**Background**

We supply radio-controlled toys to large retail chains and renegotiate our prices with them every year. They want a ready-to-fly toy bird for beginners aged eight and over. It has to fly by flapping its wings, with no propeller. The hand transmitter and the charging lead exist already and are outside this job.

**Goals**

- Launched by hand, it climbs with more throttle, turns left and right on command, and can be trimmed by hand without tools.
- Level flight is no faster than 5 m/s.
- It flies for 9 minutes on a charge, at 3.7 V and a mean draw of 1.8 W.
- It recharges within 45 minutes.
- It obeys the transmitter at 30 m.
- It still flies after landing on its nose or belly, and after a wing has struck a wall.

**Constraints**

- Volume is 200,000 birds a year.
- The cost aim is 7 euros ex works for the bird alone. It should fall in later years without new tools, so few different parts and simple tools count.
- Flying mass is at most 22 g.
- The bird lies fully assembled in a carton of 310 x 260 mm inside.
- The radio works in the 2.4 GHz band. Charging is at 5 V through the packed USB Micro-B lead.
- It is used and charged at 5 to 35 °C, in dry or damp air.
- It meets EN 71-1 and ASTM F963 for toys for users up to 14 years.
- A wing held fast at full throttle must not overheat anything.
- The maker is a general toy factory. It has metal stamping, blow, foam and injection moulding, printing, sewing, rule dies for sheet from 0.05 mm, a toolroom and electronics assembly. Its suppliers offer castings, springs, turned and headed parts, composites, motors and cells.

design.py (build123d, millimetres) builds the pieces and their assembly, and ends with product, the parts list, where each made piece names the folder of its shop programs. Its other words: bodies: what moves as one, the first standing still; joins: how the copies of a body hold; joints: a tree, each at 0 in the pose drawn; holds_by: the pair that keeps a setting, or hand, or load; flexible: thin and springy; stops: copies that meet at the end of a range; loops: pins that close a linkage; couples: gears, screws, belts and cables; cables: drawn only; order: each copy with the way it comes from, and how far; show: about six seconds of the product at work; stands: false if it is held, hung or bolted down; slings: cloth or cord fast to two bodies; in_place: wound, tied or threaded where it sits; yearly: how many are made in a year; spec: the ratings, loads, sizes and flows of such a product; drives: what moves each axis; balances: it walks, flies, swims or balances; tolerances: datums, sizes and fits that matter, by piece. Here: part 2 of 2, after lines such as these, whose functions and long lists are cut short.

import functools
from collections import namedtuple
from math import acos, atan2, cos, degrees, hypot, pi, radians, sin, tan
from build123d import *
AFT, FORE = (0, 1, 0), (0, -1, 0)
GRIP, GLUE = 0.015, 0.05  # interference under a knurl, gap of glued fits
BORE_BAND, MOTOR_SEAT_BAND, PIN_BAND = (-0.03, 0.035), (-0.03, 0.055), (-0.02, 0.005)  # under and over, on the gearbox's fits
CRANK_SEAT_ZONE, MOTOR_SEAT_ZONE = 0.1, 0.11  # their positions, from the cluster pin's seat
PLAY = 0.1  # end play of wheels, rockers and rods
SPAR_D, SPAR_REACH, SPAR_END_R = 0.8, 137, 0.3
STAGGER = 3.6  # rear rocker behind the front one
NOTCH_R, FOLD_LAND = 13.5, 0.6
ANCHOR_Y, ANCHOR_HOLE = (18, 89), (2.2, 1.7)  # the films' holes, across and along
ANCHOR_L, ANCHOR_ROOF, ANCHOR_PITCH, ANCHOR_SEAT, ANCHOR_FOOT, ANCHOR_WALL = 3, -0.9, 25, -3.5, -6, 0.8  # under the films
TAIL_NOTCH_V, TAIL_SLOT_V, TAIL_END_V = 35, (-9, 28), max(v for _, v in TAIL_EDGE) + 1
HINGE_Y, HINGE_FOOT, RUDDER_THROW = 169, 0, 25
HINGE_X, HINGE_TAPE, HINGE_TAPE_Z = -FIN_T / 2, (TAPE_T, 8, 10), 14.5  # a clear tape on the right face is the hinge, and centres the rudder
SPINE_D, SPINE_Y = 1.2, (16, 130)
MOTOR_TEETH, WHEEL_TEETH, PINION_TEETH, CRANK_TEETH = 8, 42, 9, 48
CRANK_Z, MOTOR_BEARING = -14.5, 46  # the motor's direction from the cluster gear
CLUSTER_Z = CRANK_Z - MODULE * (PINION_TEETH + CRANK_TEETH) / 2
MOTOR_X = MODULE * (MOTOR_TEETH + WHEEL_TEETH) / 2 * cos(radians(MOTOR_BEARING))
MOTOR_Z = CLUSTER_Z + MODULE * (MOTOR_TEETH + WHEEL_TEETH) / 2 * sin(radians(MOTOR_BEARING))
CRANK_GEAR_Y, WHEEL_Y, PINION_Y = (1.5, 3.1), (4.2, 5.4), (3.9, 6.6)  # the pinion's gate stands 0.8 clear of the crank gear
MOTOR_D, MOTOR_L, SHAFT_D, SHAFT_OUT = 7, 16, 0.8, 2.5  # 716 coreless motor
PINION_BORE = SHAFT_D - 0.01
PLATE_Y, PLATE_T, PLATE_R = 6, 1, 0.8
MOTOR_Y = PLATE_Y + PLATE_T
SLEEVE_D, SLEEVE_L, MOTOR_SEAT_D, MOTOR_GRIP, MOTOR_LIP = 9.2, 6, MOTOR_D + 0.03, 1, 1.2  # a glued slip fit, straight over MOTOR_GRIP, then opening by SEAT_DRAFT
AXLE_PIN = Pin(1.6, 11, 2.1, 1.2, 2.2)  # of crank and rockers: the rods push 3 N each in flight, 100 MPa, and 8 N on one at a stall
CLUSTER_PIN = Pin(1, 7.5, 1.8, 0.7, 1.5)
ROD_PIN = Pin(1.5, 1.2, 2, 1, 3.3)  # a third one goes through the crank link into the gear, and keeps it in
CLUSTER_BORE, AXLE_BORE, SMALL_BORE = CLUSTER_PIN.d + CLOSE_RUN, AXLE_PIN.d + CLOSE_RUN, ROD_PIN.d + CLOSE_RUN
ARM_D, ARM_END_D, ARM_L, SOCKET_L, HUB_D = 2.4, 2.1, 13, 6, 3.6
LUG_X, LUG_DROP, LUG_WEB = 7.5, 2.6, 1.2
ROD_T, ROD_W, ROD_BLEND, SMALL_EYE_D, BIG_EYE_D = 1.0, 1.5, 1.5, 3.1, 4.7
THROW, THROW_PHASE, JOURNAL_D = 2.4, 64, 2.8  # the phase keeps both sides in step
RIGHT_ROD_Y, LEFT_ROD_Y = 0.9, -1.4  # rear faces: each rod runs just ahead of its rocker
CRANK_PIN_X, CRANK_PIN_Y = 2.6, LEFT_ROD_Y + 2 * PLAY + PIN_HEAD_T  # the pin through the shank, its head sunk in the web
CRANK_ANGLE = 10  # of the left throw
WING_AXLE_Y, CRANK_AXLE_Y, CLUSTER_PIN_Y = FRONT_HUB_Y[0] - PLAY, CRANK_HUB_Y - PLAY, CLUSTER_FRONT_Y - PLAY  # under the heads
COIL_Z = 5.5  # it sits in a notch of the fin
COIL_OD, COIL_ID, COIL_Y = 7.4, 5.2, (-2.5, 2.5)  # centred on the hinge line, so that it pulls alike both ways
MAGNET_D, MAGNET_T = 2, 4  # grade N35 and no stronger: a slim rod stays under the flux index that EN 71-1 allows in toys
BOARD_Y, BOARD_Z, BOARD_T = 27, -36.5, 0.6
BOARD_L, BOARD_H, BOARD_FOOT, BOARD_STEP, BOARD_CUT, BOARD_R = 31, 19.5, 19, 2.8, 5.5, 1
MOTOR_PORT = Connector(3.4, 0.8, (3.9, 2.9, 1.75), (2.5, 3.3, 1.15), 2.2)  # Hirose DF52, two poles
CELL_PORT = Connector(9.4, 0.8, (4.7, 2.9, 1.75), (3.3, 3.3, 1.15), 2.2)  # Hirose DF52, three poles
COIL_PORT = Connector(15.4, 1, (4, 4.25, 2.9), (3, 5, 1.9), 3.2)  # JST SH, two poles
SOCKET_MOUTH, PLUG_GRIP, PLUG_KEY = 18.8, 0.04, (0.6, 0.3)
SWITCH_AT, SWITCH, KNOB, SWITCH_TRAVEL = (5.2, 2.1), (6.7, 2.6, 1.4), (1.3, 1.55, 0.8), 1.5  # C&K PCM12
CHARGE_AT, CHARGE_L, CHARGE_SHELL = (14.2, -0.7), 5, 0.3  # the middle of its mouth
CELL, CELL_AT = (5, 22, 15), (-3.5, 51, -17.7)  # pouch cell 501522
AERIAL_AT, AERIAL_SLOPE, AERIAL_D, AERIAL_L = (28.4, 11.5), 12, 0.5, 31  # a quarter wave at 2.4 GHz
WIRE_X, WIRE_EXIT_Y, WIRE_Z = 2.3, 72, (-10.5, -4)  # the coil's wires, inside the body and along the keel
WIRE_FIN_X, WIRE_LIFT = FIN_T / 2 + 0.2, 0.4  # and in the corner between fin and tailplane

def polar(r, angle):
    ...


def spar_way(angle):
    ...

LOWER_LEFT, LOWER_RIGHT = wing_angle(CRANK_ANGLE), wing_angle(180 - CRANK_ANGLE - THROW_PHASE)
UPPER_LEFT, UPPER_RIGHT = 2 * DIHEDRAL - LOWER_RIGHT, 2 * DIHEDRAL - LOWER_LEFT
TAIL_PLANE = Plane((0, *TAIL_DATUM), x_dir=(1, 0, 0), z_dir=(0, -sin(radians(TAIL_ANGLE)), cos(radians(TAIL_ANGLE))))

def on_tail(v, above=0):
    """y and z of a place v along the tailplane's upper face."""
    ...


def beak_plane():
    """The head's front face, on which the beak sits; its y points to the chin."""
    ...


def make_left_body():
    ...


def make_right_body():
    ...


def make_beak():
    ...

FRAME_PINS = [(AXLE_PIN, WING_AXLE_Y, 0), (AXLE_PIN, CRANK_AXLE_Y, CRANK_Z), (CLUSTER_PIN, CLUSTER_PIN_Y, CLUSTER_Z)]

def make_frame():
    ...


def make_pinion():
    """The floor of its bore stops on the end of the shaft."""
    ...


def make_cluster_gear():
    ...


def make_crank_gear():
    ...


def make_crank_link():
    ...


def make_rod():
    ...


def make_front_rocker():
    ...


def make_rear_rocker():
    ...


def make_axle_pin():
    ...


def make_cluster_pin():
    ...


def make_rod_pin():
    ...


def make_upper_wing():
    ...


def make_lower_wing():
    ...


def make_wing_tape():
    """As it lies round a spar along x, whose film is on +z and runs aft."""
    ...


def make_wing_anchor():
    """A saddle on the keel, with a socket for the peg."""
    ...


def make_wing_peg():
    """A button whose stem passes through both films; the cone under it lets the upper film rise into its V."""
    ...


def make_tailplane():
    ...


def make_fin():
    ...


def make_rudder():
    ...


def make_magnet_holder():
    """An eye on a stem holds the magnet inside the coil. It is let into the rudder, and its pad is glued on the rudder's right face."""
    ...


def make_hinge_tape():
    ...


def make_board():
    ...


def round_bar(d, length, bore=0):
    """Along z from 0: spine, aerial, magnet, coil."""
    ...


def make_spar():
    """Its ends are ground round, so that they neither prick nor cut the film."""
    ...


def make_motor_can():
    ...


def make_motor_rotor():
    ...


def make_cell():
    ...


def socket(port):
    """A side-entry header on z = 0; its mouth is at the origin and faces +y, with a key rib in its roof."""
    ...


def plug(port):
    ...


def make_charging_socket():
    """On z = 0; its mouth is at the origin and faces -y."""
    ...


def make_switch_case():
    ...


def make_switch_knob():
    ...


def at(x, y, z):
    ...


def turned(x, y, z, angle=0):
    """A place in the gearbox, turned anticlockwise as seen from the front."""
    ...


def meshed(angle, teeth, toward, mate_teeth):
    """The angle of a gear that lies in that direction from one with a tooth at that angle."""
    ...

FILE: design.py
def lug_place(side, slope):
    x, z = polar(hypot(LUG_X, LUG_DROP), slope - degrees(atan2(LUG_DROP, LUG_X)))
    return side * x, z


def throw_place(angle):
    x, z = polar(THROW, angle)
    return x, z + CRANK_Z


def rod_place(big, small, y):
    return turned(big[0], y, big[1], degrees(atan2(small[1] - big[1], small[0] - big[0])))


def pin_place(place, y):
    return Pos(*at(place[0], y, place[1])) * Rot(90, 0, 0)


def on_board(u, w, above=0):
    return at(BOARD_T + above, BOARD_Y + u, BOARD_Z + w)


GEAR_ANGLE = CRANK_ANGLE + THROW_PHASE
CLUSTER_ANGLE = meshed(GEAR_ANGLE, CRANK_TEETH, -90, PINION_TEETH)
PINION_ANGLE = meshed(CLUSTER_ANGLE, WHEEL_TEETH, MOTOR_BEARING, MOTOR_TEETH)
LEFT_THROW, RIGHT_THROW = throw_place(CRANK_ANGLE), throw_place(GEAR_ANGLE)
LEFT_LUG, RIGHT_LUG = lug_place(1, LOWER_LEFT), lug_place(-1, LOWER_RIGHT)
SPARS = [(0, LOWER_LEFT), (0, 180 - UPPER_RIGHT), (STAGGER, 180 - LOWER_RIGHT), (STAGGER, UPPER_LEFT)]

if __name__ == "__main__":
    bird = Pos(*at(0, 0, 0))
    side_view = Plane.YZ.location
    actuator = Pos(*at(0, HINGE_Y, COIL_Z))
    board = Pos(*at(0, BOARD_Y, BOARD_Z)) * side_view
    board_top = board * Pos(0, 0, BOARD_T)
    motor = pin_place((MOTOR_X, MOTOR_Z), MOTOR_Y)
    crank = turned(0, 0, CRANK_Z, GEAR_ANGLE)
    axle_pin, rod_pin, rod, anchor = make_axle_pin(), make_rod_pin(), make_rod(), make_wing_anchor()
    spar, tape, peg = make_spar(), make_wing_tape(), make_wing_peg()
    assembly = Compound(children=[
        bird * make_left_body(),  # Left body-1
        bird * make_right_body(),  # Right body-1
        bird * beak_plane().location * make_beak(),  # Beak-1
        bird * make_frame(),  # Frame-1
        motor * make_motor_can(),  # Motor-1
        motor * make_motor_rotor(),  # Motor rotor-1
        turned(MOTOR_X, 0, MOTOR_Z, PINION_ANGLE) * make_pinion(),  # Pinion-1
        turned(0, 0, CLUSTER_Z, CLUSTER_ANGLE) * make_cluster_gear(),  # Cluster gear-1
        crank * make_crank_gear(),  # Crank gear-1
        crank * make_crank_link(),  # Crank link-1
        pin_place((0, CLUSTER_Z), CLUSTER_PIN_Y) * make_cluster_pin(),  # Cluster pin-1
        pin_place((0, CRANK_Z), CRANK_AXLE_Y) * axle_pin,  # Axle pin-1
        pin_place((0, 0), WING_AXLE_Y) * axle_pin,  # Axle pin-2
        turned(0, 0, 0, LOWER_LEFT) * make_front_rocker(),  # Front rocker-1
        turned(0, STAGGER, 0, -LOWER_RIGHT) * make_rear_rocker(),  # Rear rocker-1
        rod_place(LEFT_THROW, LEFT_LUG, LEFT_ROD_Y) * rod,  # Connecting rod-1
        rod_place(RIGHT_THROW, RIGHT_LUG, RIGHT_ROD_Y) * rod,  # Connecting rod-2
        pin_place(LEFT_LUG, LEFT_ROD_Y - ROD_T - PLAY) * rod_pin,  # Rod pin-1
        pin_place(RIGHT_LUG, RIGHT_ROD_Y - ROD_T - PLAY) * rod_pin,  # Rod pin-2
        crank * Pos(CRANK_PIN_X, CRANK_PIN_Y, 0) * Rot(90, 0, 0) * rod_pin,  # Rod pin-3
        *[turned(0, y, 0, angle) * Pos(ARM_L - SOCKET_L, 0, 0) * Rot(0, 90, 0) * spar for y, angle in SPARS],  # Spar
        bird * make_upper_wing(),  # Upper wing-1
        bird * make_lower_wing(),  # Lower wing-1
        *[turned(0, y, 0, angle) * Pos((NOTCH_R + SPAR_REACH - 0.5) / 2, 0, 0) * Rot(0, 0 if y else 180, 0) * tape for y, angle in SPARS],  # Wing tape
        *[Pos(*at(0, y, 0)) * anchor for y in ANCHOR_Y],  # Wing anchor
        *[Pos(*at(0, y, 0)) * peg for y in ANCHOR_Y],  # Wing peg
        pin_place((0, CRANK_Z), SPINE_Y[1]) * round_bar(SPINE_D, SPINE_Y[1] - SPINE_Y[0]),  # Spine-1
        bird * side_view * make_fin(),  # Fin-1
        bird * TAIL_PLANE.location * make_tailplane(),  # Tailplane-1
        Pos(*at(0, HINGE_Y, 0)) * side_view * make_rudder(),  # Rudder-1
        actuator * make_magnet_holder(),  # Magnet holder-1
        actuator * Pos(0, COIL_Y[1], 0) * Rot(90, 0, 0) * round_bar(COIL_OD, COIL_Y[1] - COIL_Y[0], COIL_ID),  # Coil-1
        actuator * Pos(-MAGNET_T / 2, 0, 0) * Rot(0, 90, 0) * round_bar(MAGNET_D, MAGNET_T),  # Drive magnet-1
        Pos(*at(HINGE_X, HINGE_Y, HINGE_TAPE_Z)) * make_hinge_tape(),  # Hinge tape-1
        board * make_board(),  # Board-1
        board_top * Pos(MOTOR_PORT.u, SOCKET_MOUTH) * socket(MOTOR_PORT),  # Motor socket-1
        board_top * Pos(MOTOR_PORT.u, SOCKET_MOUTH) * plug(MOTOR_PORT),  # Motor plug-1
        board_top * Pos(CELL_PORT.u, SOCKET_MOUTH) * socket(CELL_PORT),  # Cell socket-1
        board_top * Pos(CELL_PORT.u, SOCKET_MOUTH) * plug(CELL_PORT),  # Cell plug-1
        board_top * Pos(COIL_PORT.u, SOCKET_MOUTH) * socket(COIL_PORT),  # Socket-1
        board_top * Pos(COIL_PORT.u, SOCKET_MOUTH) * plug(COIL_PORT),  # Plug-1
        board_top * Pos(*CHARGE_AT) * make_charging_socket(),  # Charging socket-1
        board_top * Pos(*SWITCH_AT) * make_switch_case(),  # Switch-1
        board_top * Pos(SWITCH_AT[0] - SWITCH_TRAVEL / 2, SWITCH_AT[1]) * make_switch_knob(),  # Switch knob-1
        board_top * Pos(*AERIAL_AT, AERIAL_D / 2) * Rot(0, 0, AERIAL_SLOPE) * Rot(0, 90, 0) * round_bar(AERIAL_D, AERIAL_L),  # Aerial-1
        Pos(*at(*CELL_AT)) * make_cell(),  # Cell-1
    ])


def lead(d, colour, *points):
    return {"d": d, "finish": colour + " plastic", "through": [["frame", p, way] for p, way in points]}


def pole_y(port, pole):
    """The station of a pole, counted from the middle of its plug."""
    return BOARD_Y + port.u + pole * port.pitch


def plug_top(port, pole):
    return on_board(port.u + pole * port.pitch, SOCKET_MOUTH - port.depth + port.plug[1], port.socket[2] / 2)


def made(folder, material, finish, **more):
    return {"folder": folder, "material": material, "finish": finish, **more}


def put(copies, way=None, travel=15):
    return {"put": copies.split(", "), **({"from": list(way), "travel": travel} if way else {})}


def fit(d, x, y, z, band=BORE_BAND, **more):
    return {"at": [x, y, z], "d": d, "size": list(band), **more}


def hinge(name, on, moves, place, axis=FORE, **more):
    return {"name": name, "type": "hinge", "on": on, "moves": moves, "at": place, "axis": list(axis), **more}


UP, DOWN, LEFT, RIGHT = (0, 0, 1), (0, 0, -1), (1, 0, 0), (-1, 0, 0)
MOTOR_NAME = "coreless DC motor 7 x 16, 3.7 V, 3.3 ohm, 0.9 mN m/A, knurled 0.8 mm shaft, 10 nF suppression capacitor across its brushes"
SWITCH_NAME = "slide switch SPDT PCM12, 6 V 0.3 A"
MOTOR_POLES, CELL_POLES, COIL_POLES = ((0.5, "red"), (-0.5, "blue")), ((1, "red"), (0, "black"), (-1, "yellow")), (-0.5, 0.5)

product = {
    "name": "Four-wing flapping bird",
    "yearly": 200000,
    "pieces": {
        "Left body": made("left_body", "foam", "#e4e5a2 plastic"),
        "Right body": made("right_body", "foam", "#e4e5a2 plastic"),
        "Beak": made("beak", "TPE", "#e6e4e0 plastic"),
        "Frame": made("frame", "ABS", "white plastic"),
        "Pinion": made("pinion", "PA6", "white plastic"),
        "Cluster gear": made("cluster_gear", "acetal (POM)", "white plastic"),  # the large wheels must not swell in damp air; the teeth get a dab of grease
        "Crank gear": made("crank_gear", "acetal (POM)", "white plastic"),
        "Crank link": made("crank_link", "PA6", "white plastic", set=True),
        "Connecting rod": made("rod", "acetal (POM)", "white plastic"),
        "Front rocker": made("front_rocker", "PA6", "white plastic"),
        "Rear rocker": made("rear_rocker", "PA6", "white plastic"),
        "Axle pin": made("axle_pin", "cold-heading steel C10C", "nickel"),
        "Cluster pin": made("cluster_pin", "cold-heading steel C10C", "nickel"),
        "Rod pin": made("rod_pin", "cold-heading steel C10C", "nickel"),
        "Upper wing": made("upper_wing", "PET", "#b4cc2a plastic", flexible=True),
        "Lower wing": made("lower_wing", "PET", "clear", flexible=True),
        "Wing anchor": made("wing_anchor", "PA6", "white plastic"),
        "Wing peg": made("wing_peg", "PA6", "white plastic"),
        "Fin": made("fin", "foam", "white plastic"),  # fin, tailplane and rudder are faced polystyrene foam sheet
        "Tailplane": made("tailplane", "foam", "#3fae2a plastic"),
        "Rudder": made("rudder", "foam", "white plastic"),
        "Magnet holder": made("magnet_holder", "PA6", "white plastic"),
        "Board": made("board", "FR4", "green plastic"),
        "Motor": {"bought": MOTOR_NAME, "finish": "nickel", "material": "steel", "grams": 2.63},
        "Motor rotor": {"bought": MOTOR_NAME, "finish": "steel", "material": "steel", "grams": 0.07},
        "Spar": {"bought": "pultruded carbon rod 0.8 x 130, ends rounded", "finish": "#2b2b2b plastic", "material": "carbon fibre", "grams": 0.1},
        "Wing tape": {"bought": "clear polyester adhesive tape 8 x 0.03, cut to 122", "finish": "clear", "material": "PET", "grams": 0.04, "flexible": True},
        "Spine": {"bought": "pultruded carbon rod 1.2 x 114", "finish": "#2b2b2b plastic", "material": "carbon fibre", "grams": 0.2},
        "Hinge tape": {"bought": "clear polyester adhesive tape 8 x 0.03 (film 0.02), cut to 10", "finish": "clear", "material": "PET", "grams": 0.003, "flexible": True},
        "Coil": {"bought": "actuator coil 7.4 x 5.2 x 5, self-bonded, 700 turns of 0.071, 60 ohm, 3.7 V", "finish": "copper", "material": "copper", "grams": 0.52},
        "Drive magnet": {"bought": "MAGNET 2x4"},
        "Cell": {"bought": "lithium-polymer cell 501522, 3.7 V 100 mAh, 20 C out, 3 C in, with protection circuit, and 10k NTC thermistor on a third lead", "finish": "aluminium", "grams": 3},
        "Motor socket": {"bought": "Hirose header DF52-2S-0.8H, 2 poles, 2.5 A", "finish": "#eee8d8 plastic", "grams": 0.03},
        "Motor plug": {"bought": "Hirose plug DF52-2P-0.8C, 2 poles, 2.5 A", "finish": "black plastic", "grams": 0.01},
        "Cell socket": {"bought": "Hirose header DF52-3S-0.8H, 3 poles, 2 A", "finish": "#eee8d8 plastic", "grams": 0.03},
        "Cell plug": {"bought": "Hirose plug DF52-3P-0.8C, 3 poles, 2 A", "finish": "black plastic", "grams": 0.01},
        "Socket": {"bought": "JST SH header SM02B-SRSS, 2 poles, 1 A", "finish": "#eee8d8 plastic", "grams": 0.05},
        "Plug": {"bought": "JST SH plug SHR-02V, 2 poles, 1 A", "finish": "white plastic", "grams": 0.02},
        "Charging socket": {"bought": "USB Micro-B receptacle 10118194, 1.8 A, 10000 matings", "finish": "steel", "grams": 0.2},
        "Switch": {"bought": SWITCH_NAME, "finish": "steel", "grams": 0.08},
        "Switch knob": {"bought": SWITCH_NAME, "finish": "black plastic", "grams": 0.01},
        "Aerial": {"bought": "aerial wire 0.5 x 31", "finish": "white plastic", "material": "copper", "grams": 0.03},
    },
    "tolerances": {
        "Frame": {
            "datums": [[0, PLATE_Y, CRANK_Z / 2], [(CLUSTER_PIN.d - GRIP) / 2, MOTOR_Y, CLUSTER_Z], [(AXLE_PIN.d - GRIP) / 2, MOTOR_Y, 0]],
            "features": [
                fit(CLUSTER_PIN.d - GRIP, 0, MOTOR_Y, CLUSTER_Z),
                fit(AXLE_PIN.d - GRIP, 0, MOTOR_Y, 0),
                fit(AXLE_PIN.d - GRIP, 0, MOTOR_Y, CRANK_Z, position=CRANK_SEAT_ZONE),
                fit(MOTOR_SEAT_D, MOTOR_X, MOTOR_Y + MOTOR_GRIP / 2, MOTOR_Z, MOTOR_SEAT_BAND, position=MOTOR_SEAT_ZONE),
                *[fit(seat.tip_d, 0, y + seat.length + seat.tip_l / 2, z) for seat, y, z in FRAME_PINS],
            ],
        },
        "Pinion": {"features": [fit(PINION_BORE, 0, WHEEL_Y[1], 0)]},
        "Cluster gear": {"features": [fit(CLUSTER_BORE, 0, WHEEL_Y[0], 0)]},
        "Crank gear": {"features": [fit(AXLE_BORE, 0, CRANK_GEAR_Y[1], 0), fit(ROD_PIN.tip_d - GRIP, CRANK_PIN_X, CRANK_GEAR_Y[1], 0)]},
        **{name: {"features": [fit(ROD_PIN.tip_d - GRIP, side * LUG_X, 0, -LUG_DROP)]} for name, side in (("Front rocker", 1), ("Rear rocker", -1))},
        **{name: {"features": [fit(axle.d, 0, 0, -axle.length / 2, PIN_BAND)]} for name, axle in (("Axle pin", AXLE_PIN), ("Cluster pin", CLUSTER_PIN))},
    },
    "bodies": {
        "frame": [],
        "rotor": ["Motor rotor-1", "Pinion-1"],
        "cluster": ["Cluster gear-1"],
        "crank": ["Crank gear-1", "Crank link-1", "Rod pin-3"],
        "left rod": ["Connecting rod-1"],
        "right rod": ["Connecting rod-2"],
        "front rocker": ["Front rocker-1", "Rod pin-1", "Spar-1", "Spar-2", "Wing tape-1", "Wing tape-2"],
        "rear rocker": ["Rear rocker-1", "Rod pin-2", "Spar-3", "Spar-4", "Wing tape-3", "Wing tape-4"],
        "rudder": ["Magnet holder-1", "Drive magnet-1", "Rudder-1"],
        "knob": ["Switch knob-1"],
    },
    "joins": [
        ["Motor-1", "Frame-1", "glue"],
        ["Pinion-1", "Motor rotor-1", "press"],
        *[[copy, "Frame-1", "press"] for copy in ("Cluster pin-1", "Axle pin-1", "Axle pin-2")],
        ["Crank link-1", "Crank gear-1", "press"],
        *[["Rod pin-3", copy, "press"] for copy in ("Crank link-1", "Crank gear-1")],
        ["Rod pin-1", "Front rocker-1", "press"],
        ["Rod pin-2", "Rear rocker-1", "press"],
        *[[f"Spar-{k}", "Front rocker-1", "glue"] for k in (1, 2)],
        *[[f"Spar-{k}", "Rear rocker-1", "glue"] for k in (3, 4)],
        *[[f"Wing tape-{k}", f"Spar-{k}", "glue"] for k in (1, 2, 3, 4)],
        *[[f"Wing tape-{k}", "Lower wing-1", "glue"] for k in (1, 3)],
        *[[f"Wing tape-{k}", "Upper wing-1", "glue"] for k in (2, 4)],
        ["Spine-1", "Frame-1", "glue"],
        ["Fin-1", "Spine-1", "glue"],
        ["Tailplane-1", "Fin-1", "glue"],
        *[[f"Wing anchor-{k}", "Fin-1", "glue"] for k in (1, 2)],
        *[[f"Wing peg-{k}", f"Wing anchor-{k}", "glue"] for k in (1, 2)],
        ["Coil-1", "Fin-1", "glue"],  # foam-safe adhesive, as all that touches the tail
        *[["Hinge tape-1", blade, "glue"] for blade in ("Fin-1", "Rudder-1")],
        ["Drive magnet-1", "Magnet holder-1", "glue"],
        ["Rudder-1", "Magnet holder-1", "glue"],
        *[[half, inner, "glue"] for half in ("Left body-1", "Right body-1") for inner in ("Frame-1", "Fin-1", "Beak-1")],
        ["Left body-1", "Right body-1", "glue"],
        ["Cell-1", "Right body-1", "glue"],  # double-sided tape
        ["Board-1", "Right body-1", "glue"],
        *[[part, "Board-1", "solder"] for part in ("Motor socket-1", "Cell socket-1", "Socket-1", "Charging socket-1", "Switch-1", "Aerial-1")],
        *[[*pair, "press"] for pair in (("Motor plug-1", "Motor socket-1"), ("Cell plug-1", "Cell socket-1"), ("Plug-1", "Socket-1"))],  # friction locks, which pull apart by hand
    ],
    "joints": [
        hinge("flap", "frame", "crank", at(0, 0, CRANK_Z)),
        hinge("cluster", "frame", "cluster", at(0, WHEEL_Y[0], CLUSTER_Z)),
        hinge("motor", "frame", "rotor", at(MOTOR_X, MOTOR_Y, MOTOR_Z)),
        hinge("left rod", "crank", "left rod", at(LEFT_THROW[0], LEFT_ROD_Y - ROD_T / 2, LEFT_THROW[1])),
        hinge("right rod", "crank", "right rod", at(RIGHT_THROW[0], RIGHT_ROD_Y - ROD_T / 2, RIGHT_THROW[1])),
        hinge("front rocker", "frame", "front rocker", at(0, 0, 0)),
        hinge("rear rocker", "frame", "rear rocker", at(0, STAGGER, 0)),
        hinge("rudder", "frame", "rudder", at(HINGE_X, HINGE_Y, COIL_Z), UP, range=[-RUDDER_THROW, RUDDER_THROW], flexes="Hinge tape-1"),
        {"name": "switch", "type": "slide", "on": "frame", "moves": "knob", "at": on_board(*SWITCH_AT, SWITCH[2] / 2), "axis": list(AFT), "range": [0, SWITCH_TRAVEL], "holds_by": ["Switch-1", "Switch knob-1"]},
    ],
    "loops": [
        {"between": ["left rod", "front rocker"], "at": at(LEFT_LUG[0], LEFT_ROD_Y - ROD_T / 2, LEFT_LUG[1]), "axis": list(FORE)},
        {"between": ["right rod", "rear rocker"], "at": at(RIGHT_LUG[0], RIGHT_ROD_Y - ROD_T / 2, RIGHT_LUG[1]), "axis": list(FORE)},
    ],
    "couples": [
        {"follows": "cluster", "drive": "flap", "ratio": -CRANK_TEETH / PINION_TEETH, "between": ["Cluster gear-1", "Crank gear-1"]},
        {"follows": "motor", "drive": "cluster", "ratio": -WHEEL_TEETH / MOTOR_TEETH, "between": ["Pinion-1", "Cluster gear-1"]},
    ],
    "stops": [
        {"joint": "rudder", "at": -RUDDER_THROW, "between": ["Rudder-1", "Fin-1"]},
        {"joint": "rudder", "at": RUDDER_THROW, "between": ["Magnet holder-1", "Coil-1"]},
        *[{"joint": "switch", "at": end, "between": ["Switch knob-1", "Switch-1"]} for end in (0, SWITCH_TRAVEL)],
    ],
    # The films twist and billow between their spars and the pegs, and do not limit the stroke
    "slings": [["Upper wing-1", "front rocker", "rear rocker"], ["Lower wing-1", "front rocker", "rear rocker"]],
    # Flap: 0.3 mN m at 0.37 A and 26,000 rpm, 0.9 mN m stalled, through 28 to 1 at 80 %: 15.5 beats a second.
    #   Stiff wings of this mass would ask 6.3 mN m at the peak for their inertia, and give it back in the same stroke; the limp films ask less.
    # Rudder: 700 turns at 61 mA on the 2 x 4 magnet give 67 uN m at full throw, less 13 for the spring of the hinge tape.
    "drives": [
        {"joint": "flap", "by": ["Motor-1", "Motor rotor-1"], "rated": 0.0067, "peak": 0.02, "speed": 5600},
        {"joint": "rudder", "by": ["Coil-1", "Drive magnet-1"], "rated": 0.00005, "peak": 0.00006, "speed": 500},
    ],
    "balances": True,  # it flies
    "stands": False,  # launched from the hand; it has no feet and lands on its belly
    # Cell rail: 3.7 V from the cell (2 A) through the cell socket (2 A), 1.35 A peak at 4.2 V. The slide switch is off at 0: the high-side MOSFET then cuts both drives.
    # Switched rail, 3.7 V: flapping motor, 0.4 A mean and 1.25 A stalled at 4.2 V, low-side MOSFET, red and blue leads to the motor socket (2.5 A);
    #   the controller reads a 50 milliohm shunt; after 0.3 s above 0.6 A times the throttle's share it cuts the motor, until the throttle has been at zero;
    #   rudder coil, 61 mA either way, DRV8837 bridge, two enamelled wires to the JST socket, dabbed to the keel with glue.
    # Logic rail: 3.0 V, 15 mA, from the regulator: radio controller, bridge inputs and LED. The cell's voltage is sensed on the board.
    # Charging: 5 V from any USB lead, 0.2 A (2 C, 0.22 A at most) through the BQ21040, with a red lamp until the cell is full;
    #   the cell's thermistor, on the yellow lead, holds the charge off outside 0 to 45 C.
    "cables": [
        *[lead(0.6, colour, (at(MOTOR_X + 2 * pole, MOTOR_Y + MOTOR_L, MOTOR_Z + 2), AFT), (at(3.3 + pole, 26.5, -13), UP), (at(2.3, pole_y(MOTOR_PORT, pole) - 1.8, -10.8 + pole), AFT), (plug_top(MOTOR_PORT, pole), DOWN)) for pole, colour in MOTOR_POLES],
        *[lead(0.6, colour, (at(CELL_AT[0], CELL_AT[1] - CELL[1] / 2, CELL_AT[2] + pole), FORE), (at(CELL_AT[0], pole_y(CELL_PORT, pole), -14), UP), (at(-1, pole_y(CELL_PORT, pole), -11), LEFT), (plug_top(CELL_PORT, pole), DOWN)) for pole, colour in CELL_POLES],
        *[{"d": 0.2, "finish": "copper", "through": [["frame", p, way] for p, way in (
            (plug_top(COIL_PORT, pole), UP),
            (at(WIRE_X + pole / 3, BOARD_Y + BOARD_H, WIRE_Z[0]), AFT),
            (at(WIRE_X + pole / 3, WIRE_EXIT_Y - 6, WIRE_Z[0]), AFT),
            (at(WIRE_X + pole / 3, WIRE_EXIT_Y, sum(WIRE_Z) / 2), UP),
            (at(WIRE_X + pole / 3, WIRE_EXIT_Y + 6, WIRE_Z[1]), AFT),
            (at(WIRE_X + pole / 3, ANCHOR_Y[1] + ANCHOR_L, WIRE_Z[1]), AFT),
            (at(WIRE_FIN_X, *on_tail(5, WIRE_LIFT + pole / 3)), list(TAIL_PLANE.y_dir)),
            (at(WIRE_FIN_X, *on_tail(TAIL_NOTCH_V, WIRE_LIFT + pole / 3)), list(TAIL_PLANE.y_dir)),
            (at(WIRE_FIN_X, HINGE_Y + COIL_Y[0], COIL_Z - COIL_ID / 2 + pole / 3), AFT),
        )]} for pole in COIL_POLES],
    ],

    "order": [  # the plugs come on the leads of motor, cell and coil
        put("Frame-1"),
        {"group": "drive", "steps": [put("Motor-1, Motor rotor-1"), put("Pinion-1", FORE)]},
        put("@drive", AFT, 20),
        put("Cluster gear-1", FORE),
        put("Cluster pin-1", FORE),
        put("Crank gear-1", FORE),
        put("Axle pin-1", FORE, 20),
        put("Spine-1", AFT),
        {"group": "blade", "steps": [put("Rudder-1"), put("Magnet holder-1", RIGHT, 5), put("Drive magnet-1", LEFT, 5)]},  # a jig centres the magnet in its eye
        {"group": "upright", "steps": [put("Fin-1"), put("Coil-1", AFT, 6), put("@blade", AFT, 10), put("Hinge tape-1", RIGHT, 5)]},  # in a jig, which sets the hinge's gap
        {"group": "tail", "steps": [put("Tailplane-1"), put("@upright", TAIL_PLANE.z_dir, 25), put("Wing anchor-1, Wing anchor-2", UP, 8)]},
        put("@tail", UP, 30),
        {"group": "wings", "steps": [  # on a template, which holds the rockers on a dummy axle and the films by vacuum while the tapes are folded on
            put("Lower wing-1"),
            {"group": "rear pair", "steps": [put("Rear rocker-1"), *[put(f"Spar-{k + 1}", spar_way(SPARS[k][1]), 10) for k in (2, 3)]]},
            put("@rear pair", UP, 10),
            {"group": "front pair", "steps": [put("Front rocker-1"), *[put(f"Spar-{k + 1}", spar_way(SPARS[k][1]), 10) for k in (0, 1)]]},
            put("@front pair", FORE, 10),
            {"put": ["Wing tape-1", "Wing tape-3"], "in_place": "wound"},
            put("Upper wing-1", UP, 10),
            {"put": ["Wing tape-2", "Wing tape-4"], "in_place": "wound"},
        ]},
        put("@wings", UP, 20),
        put("Axle pin-2", FORE, 20),
        put("Wing peg-1, Wing peg-2", UP, 8),
        put("Connecting rod-2", FORE),
        put("Rod pin-2", FORE),
        put("Crank link-1", FORE),
        put("Rod pin-3", FORE),
        put("Connecting rod-1", FORE),
        put("Rod pin-1", FORE),
        {"group": "receiver", "steps": [
            put("Board-1"),
            put("Motor socket-1, Cell socket-1, Socket-1, Charging socket-1, Aerial-1", LEFT, 5),
            put("Switch-1, Switch knob-1", LEFT, 5),
        ]},
        {"group": "right side", "steps": [put("Right body-1"), put("Cell-1", LEFT, 10)]},
        put("@right side", RIGHT, 25),
        put("@receiver", LEFT, 15),
        put("Motor plug-1, Cell plug-1, Plug-1", UP, 4),
        put("Left body-1", LEFT, 25),
        put("Beak-1", beak_plane().z_dir, 12),
    ],
    "show": [
        {"move": {"switch": SWITCH_TRAVEL}, "seconds": 0.4},
        {"move": {"flap": 720}, "seconds": 2, "steady": True},
        {"move": {"flap": 1440, "rudder": RUDDER_THROW}, "seconds": 1.3, "steady": True},
        {"move": {"flap": 2520, "rudder": -RUDDER_THROW}, "seconds": 1.7, "steady": True},
        {"move": {"flap": 3240, "rudder": 0}, "seconds": 1.3, "steady": True},
    ],
    "spec": {
        "grams": 18.6,
        "size": [270, 230, None],
        "volts": 3.7,
        "watts": 1.8,
        "run_hours": 0.15,
    },
}
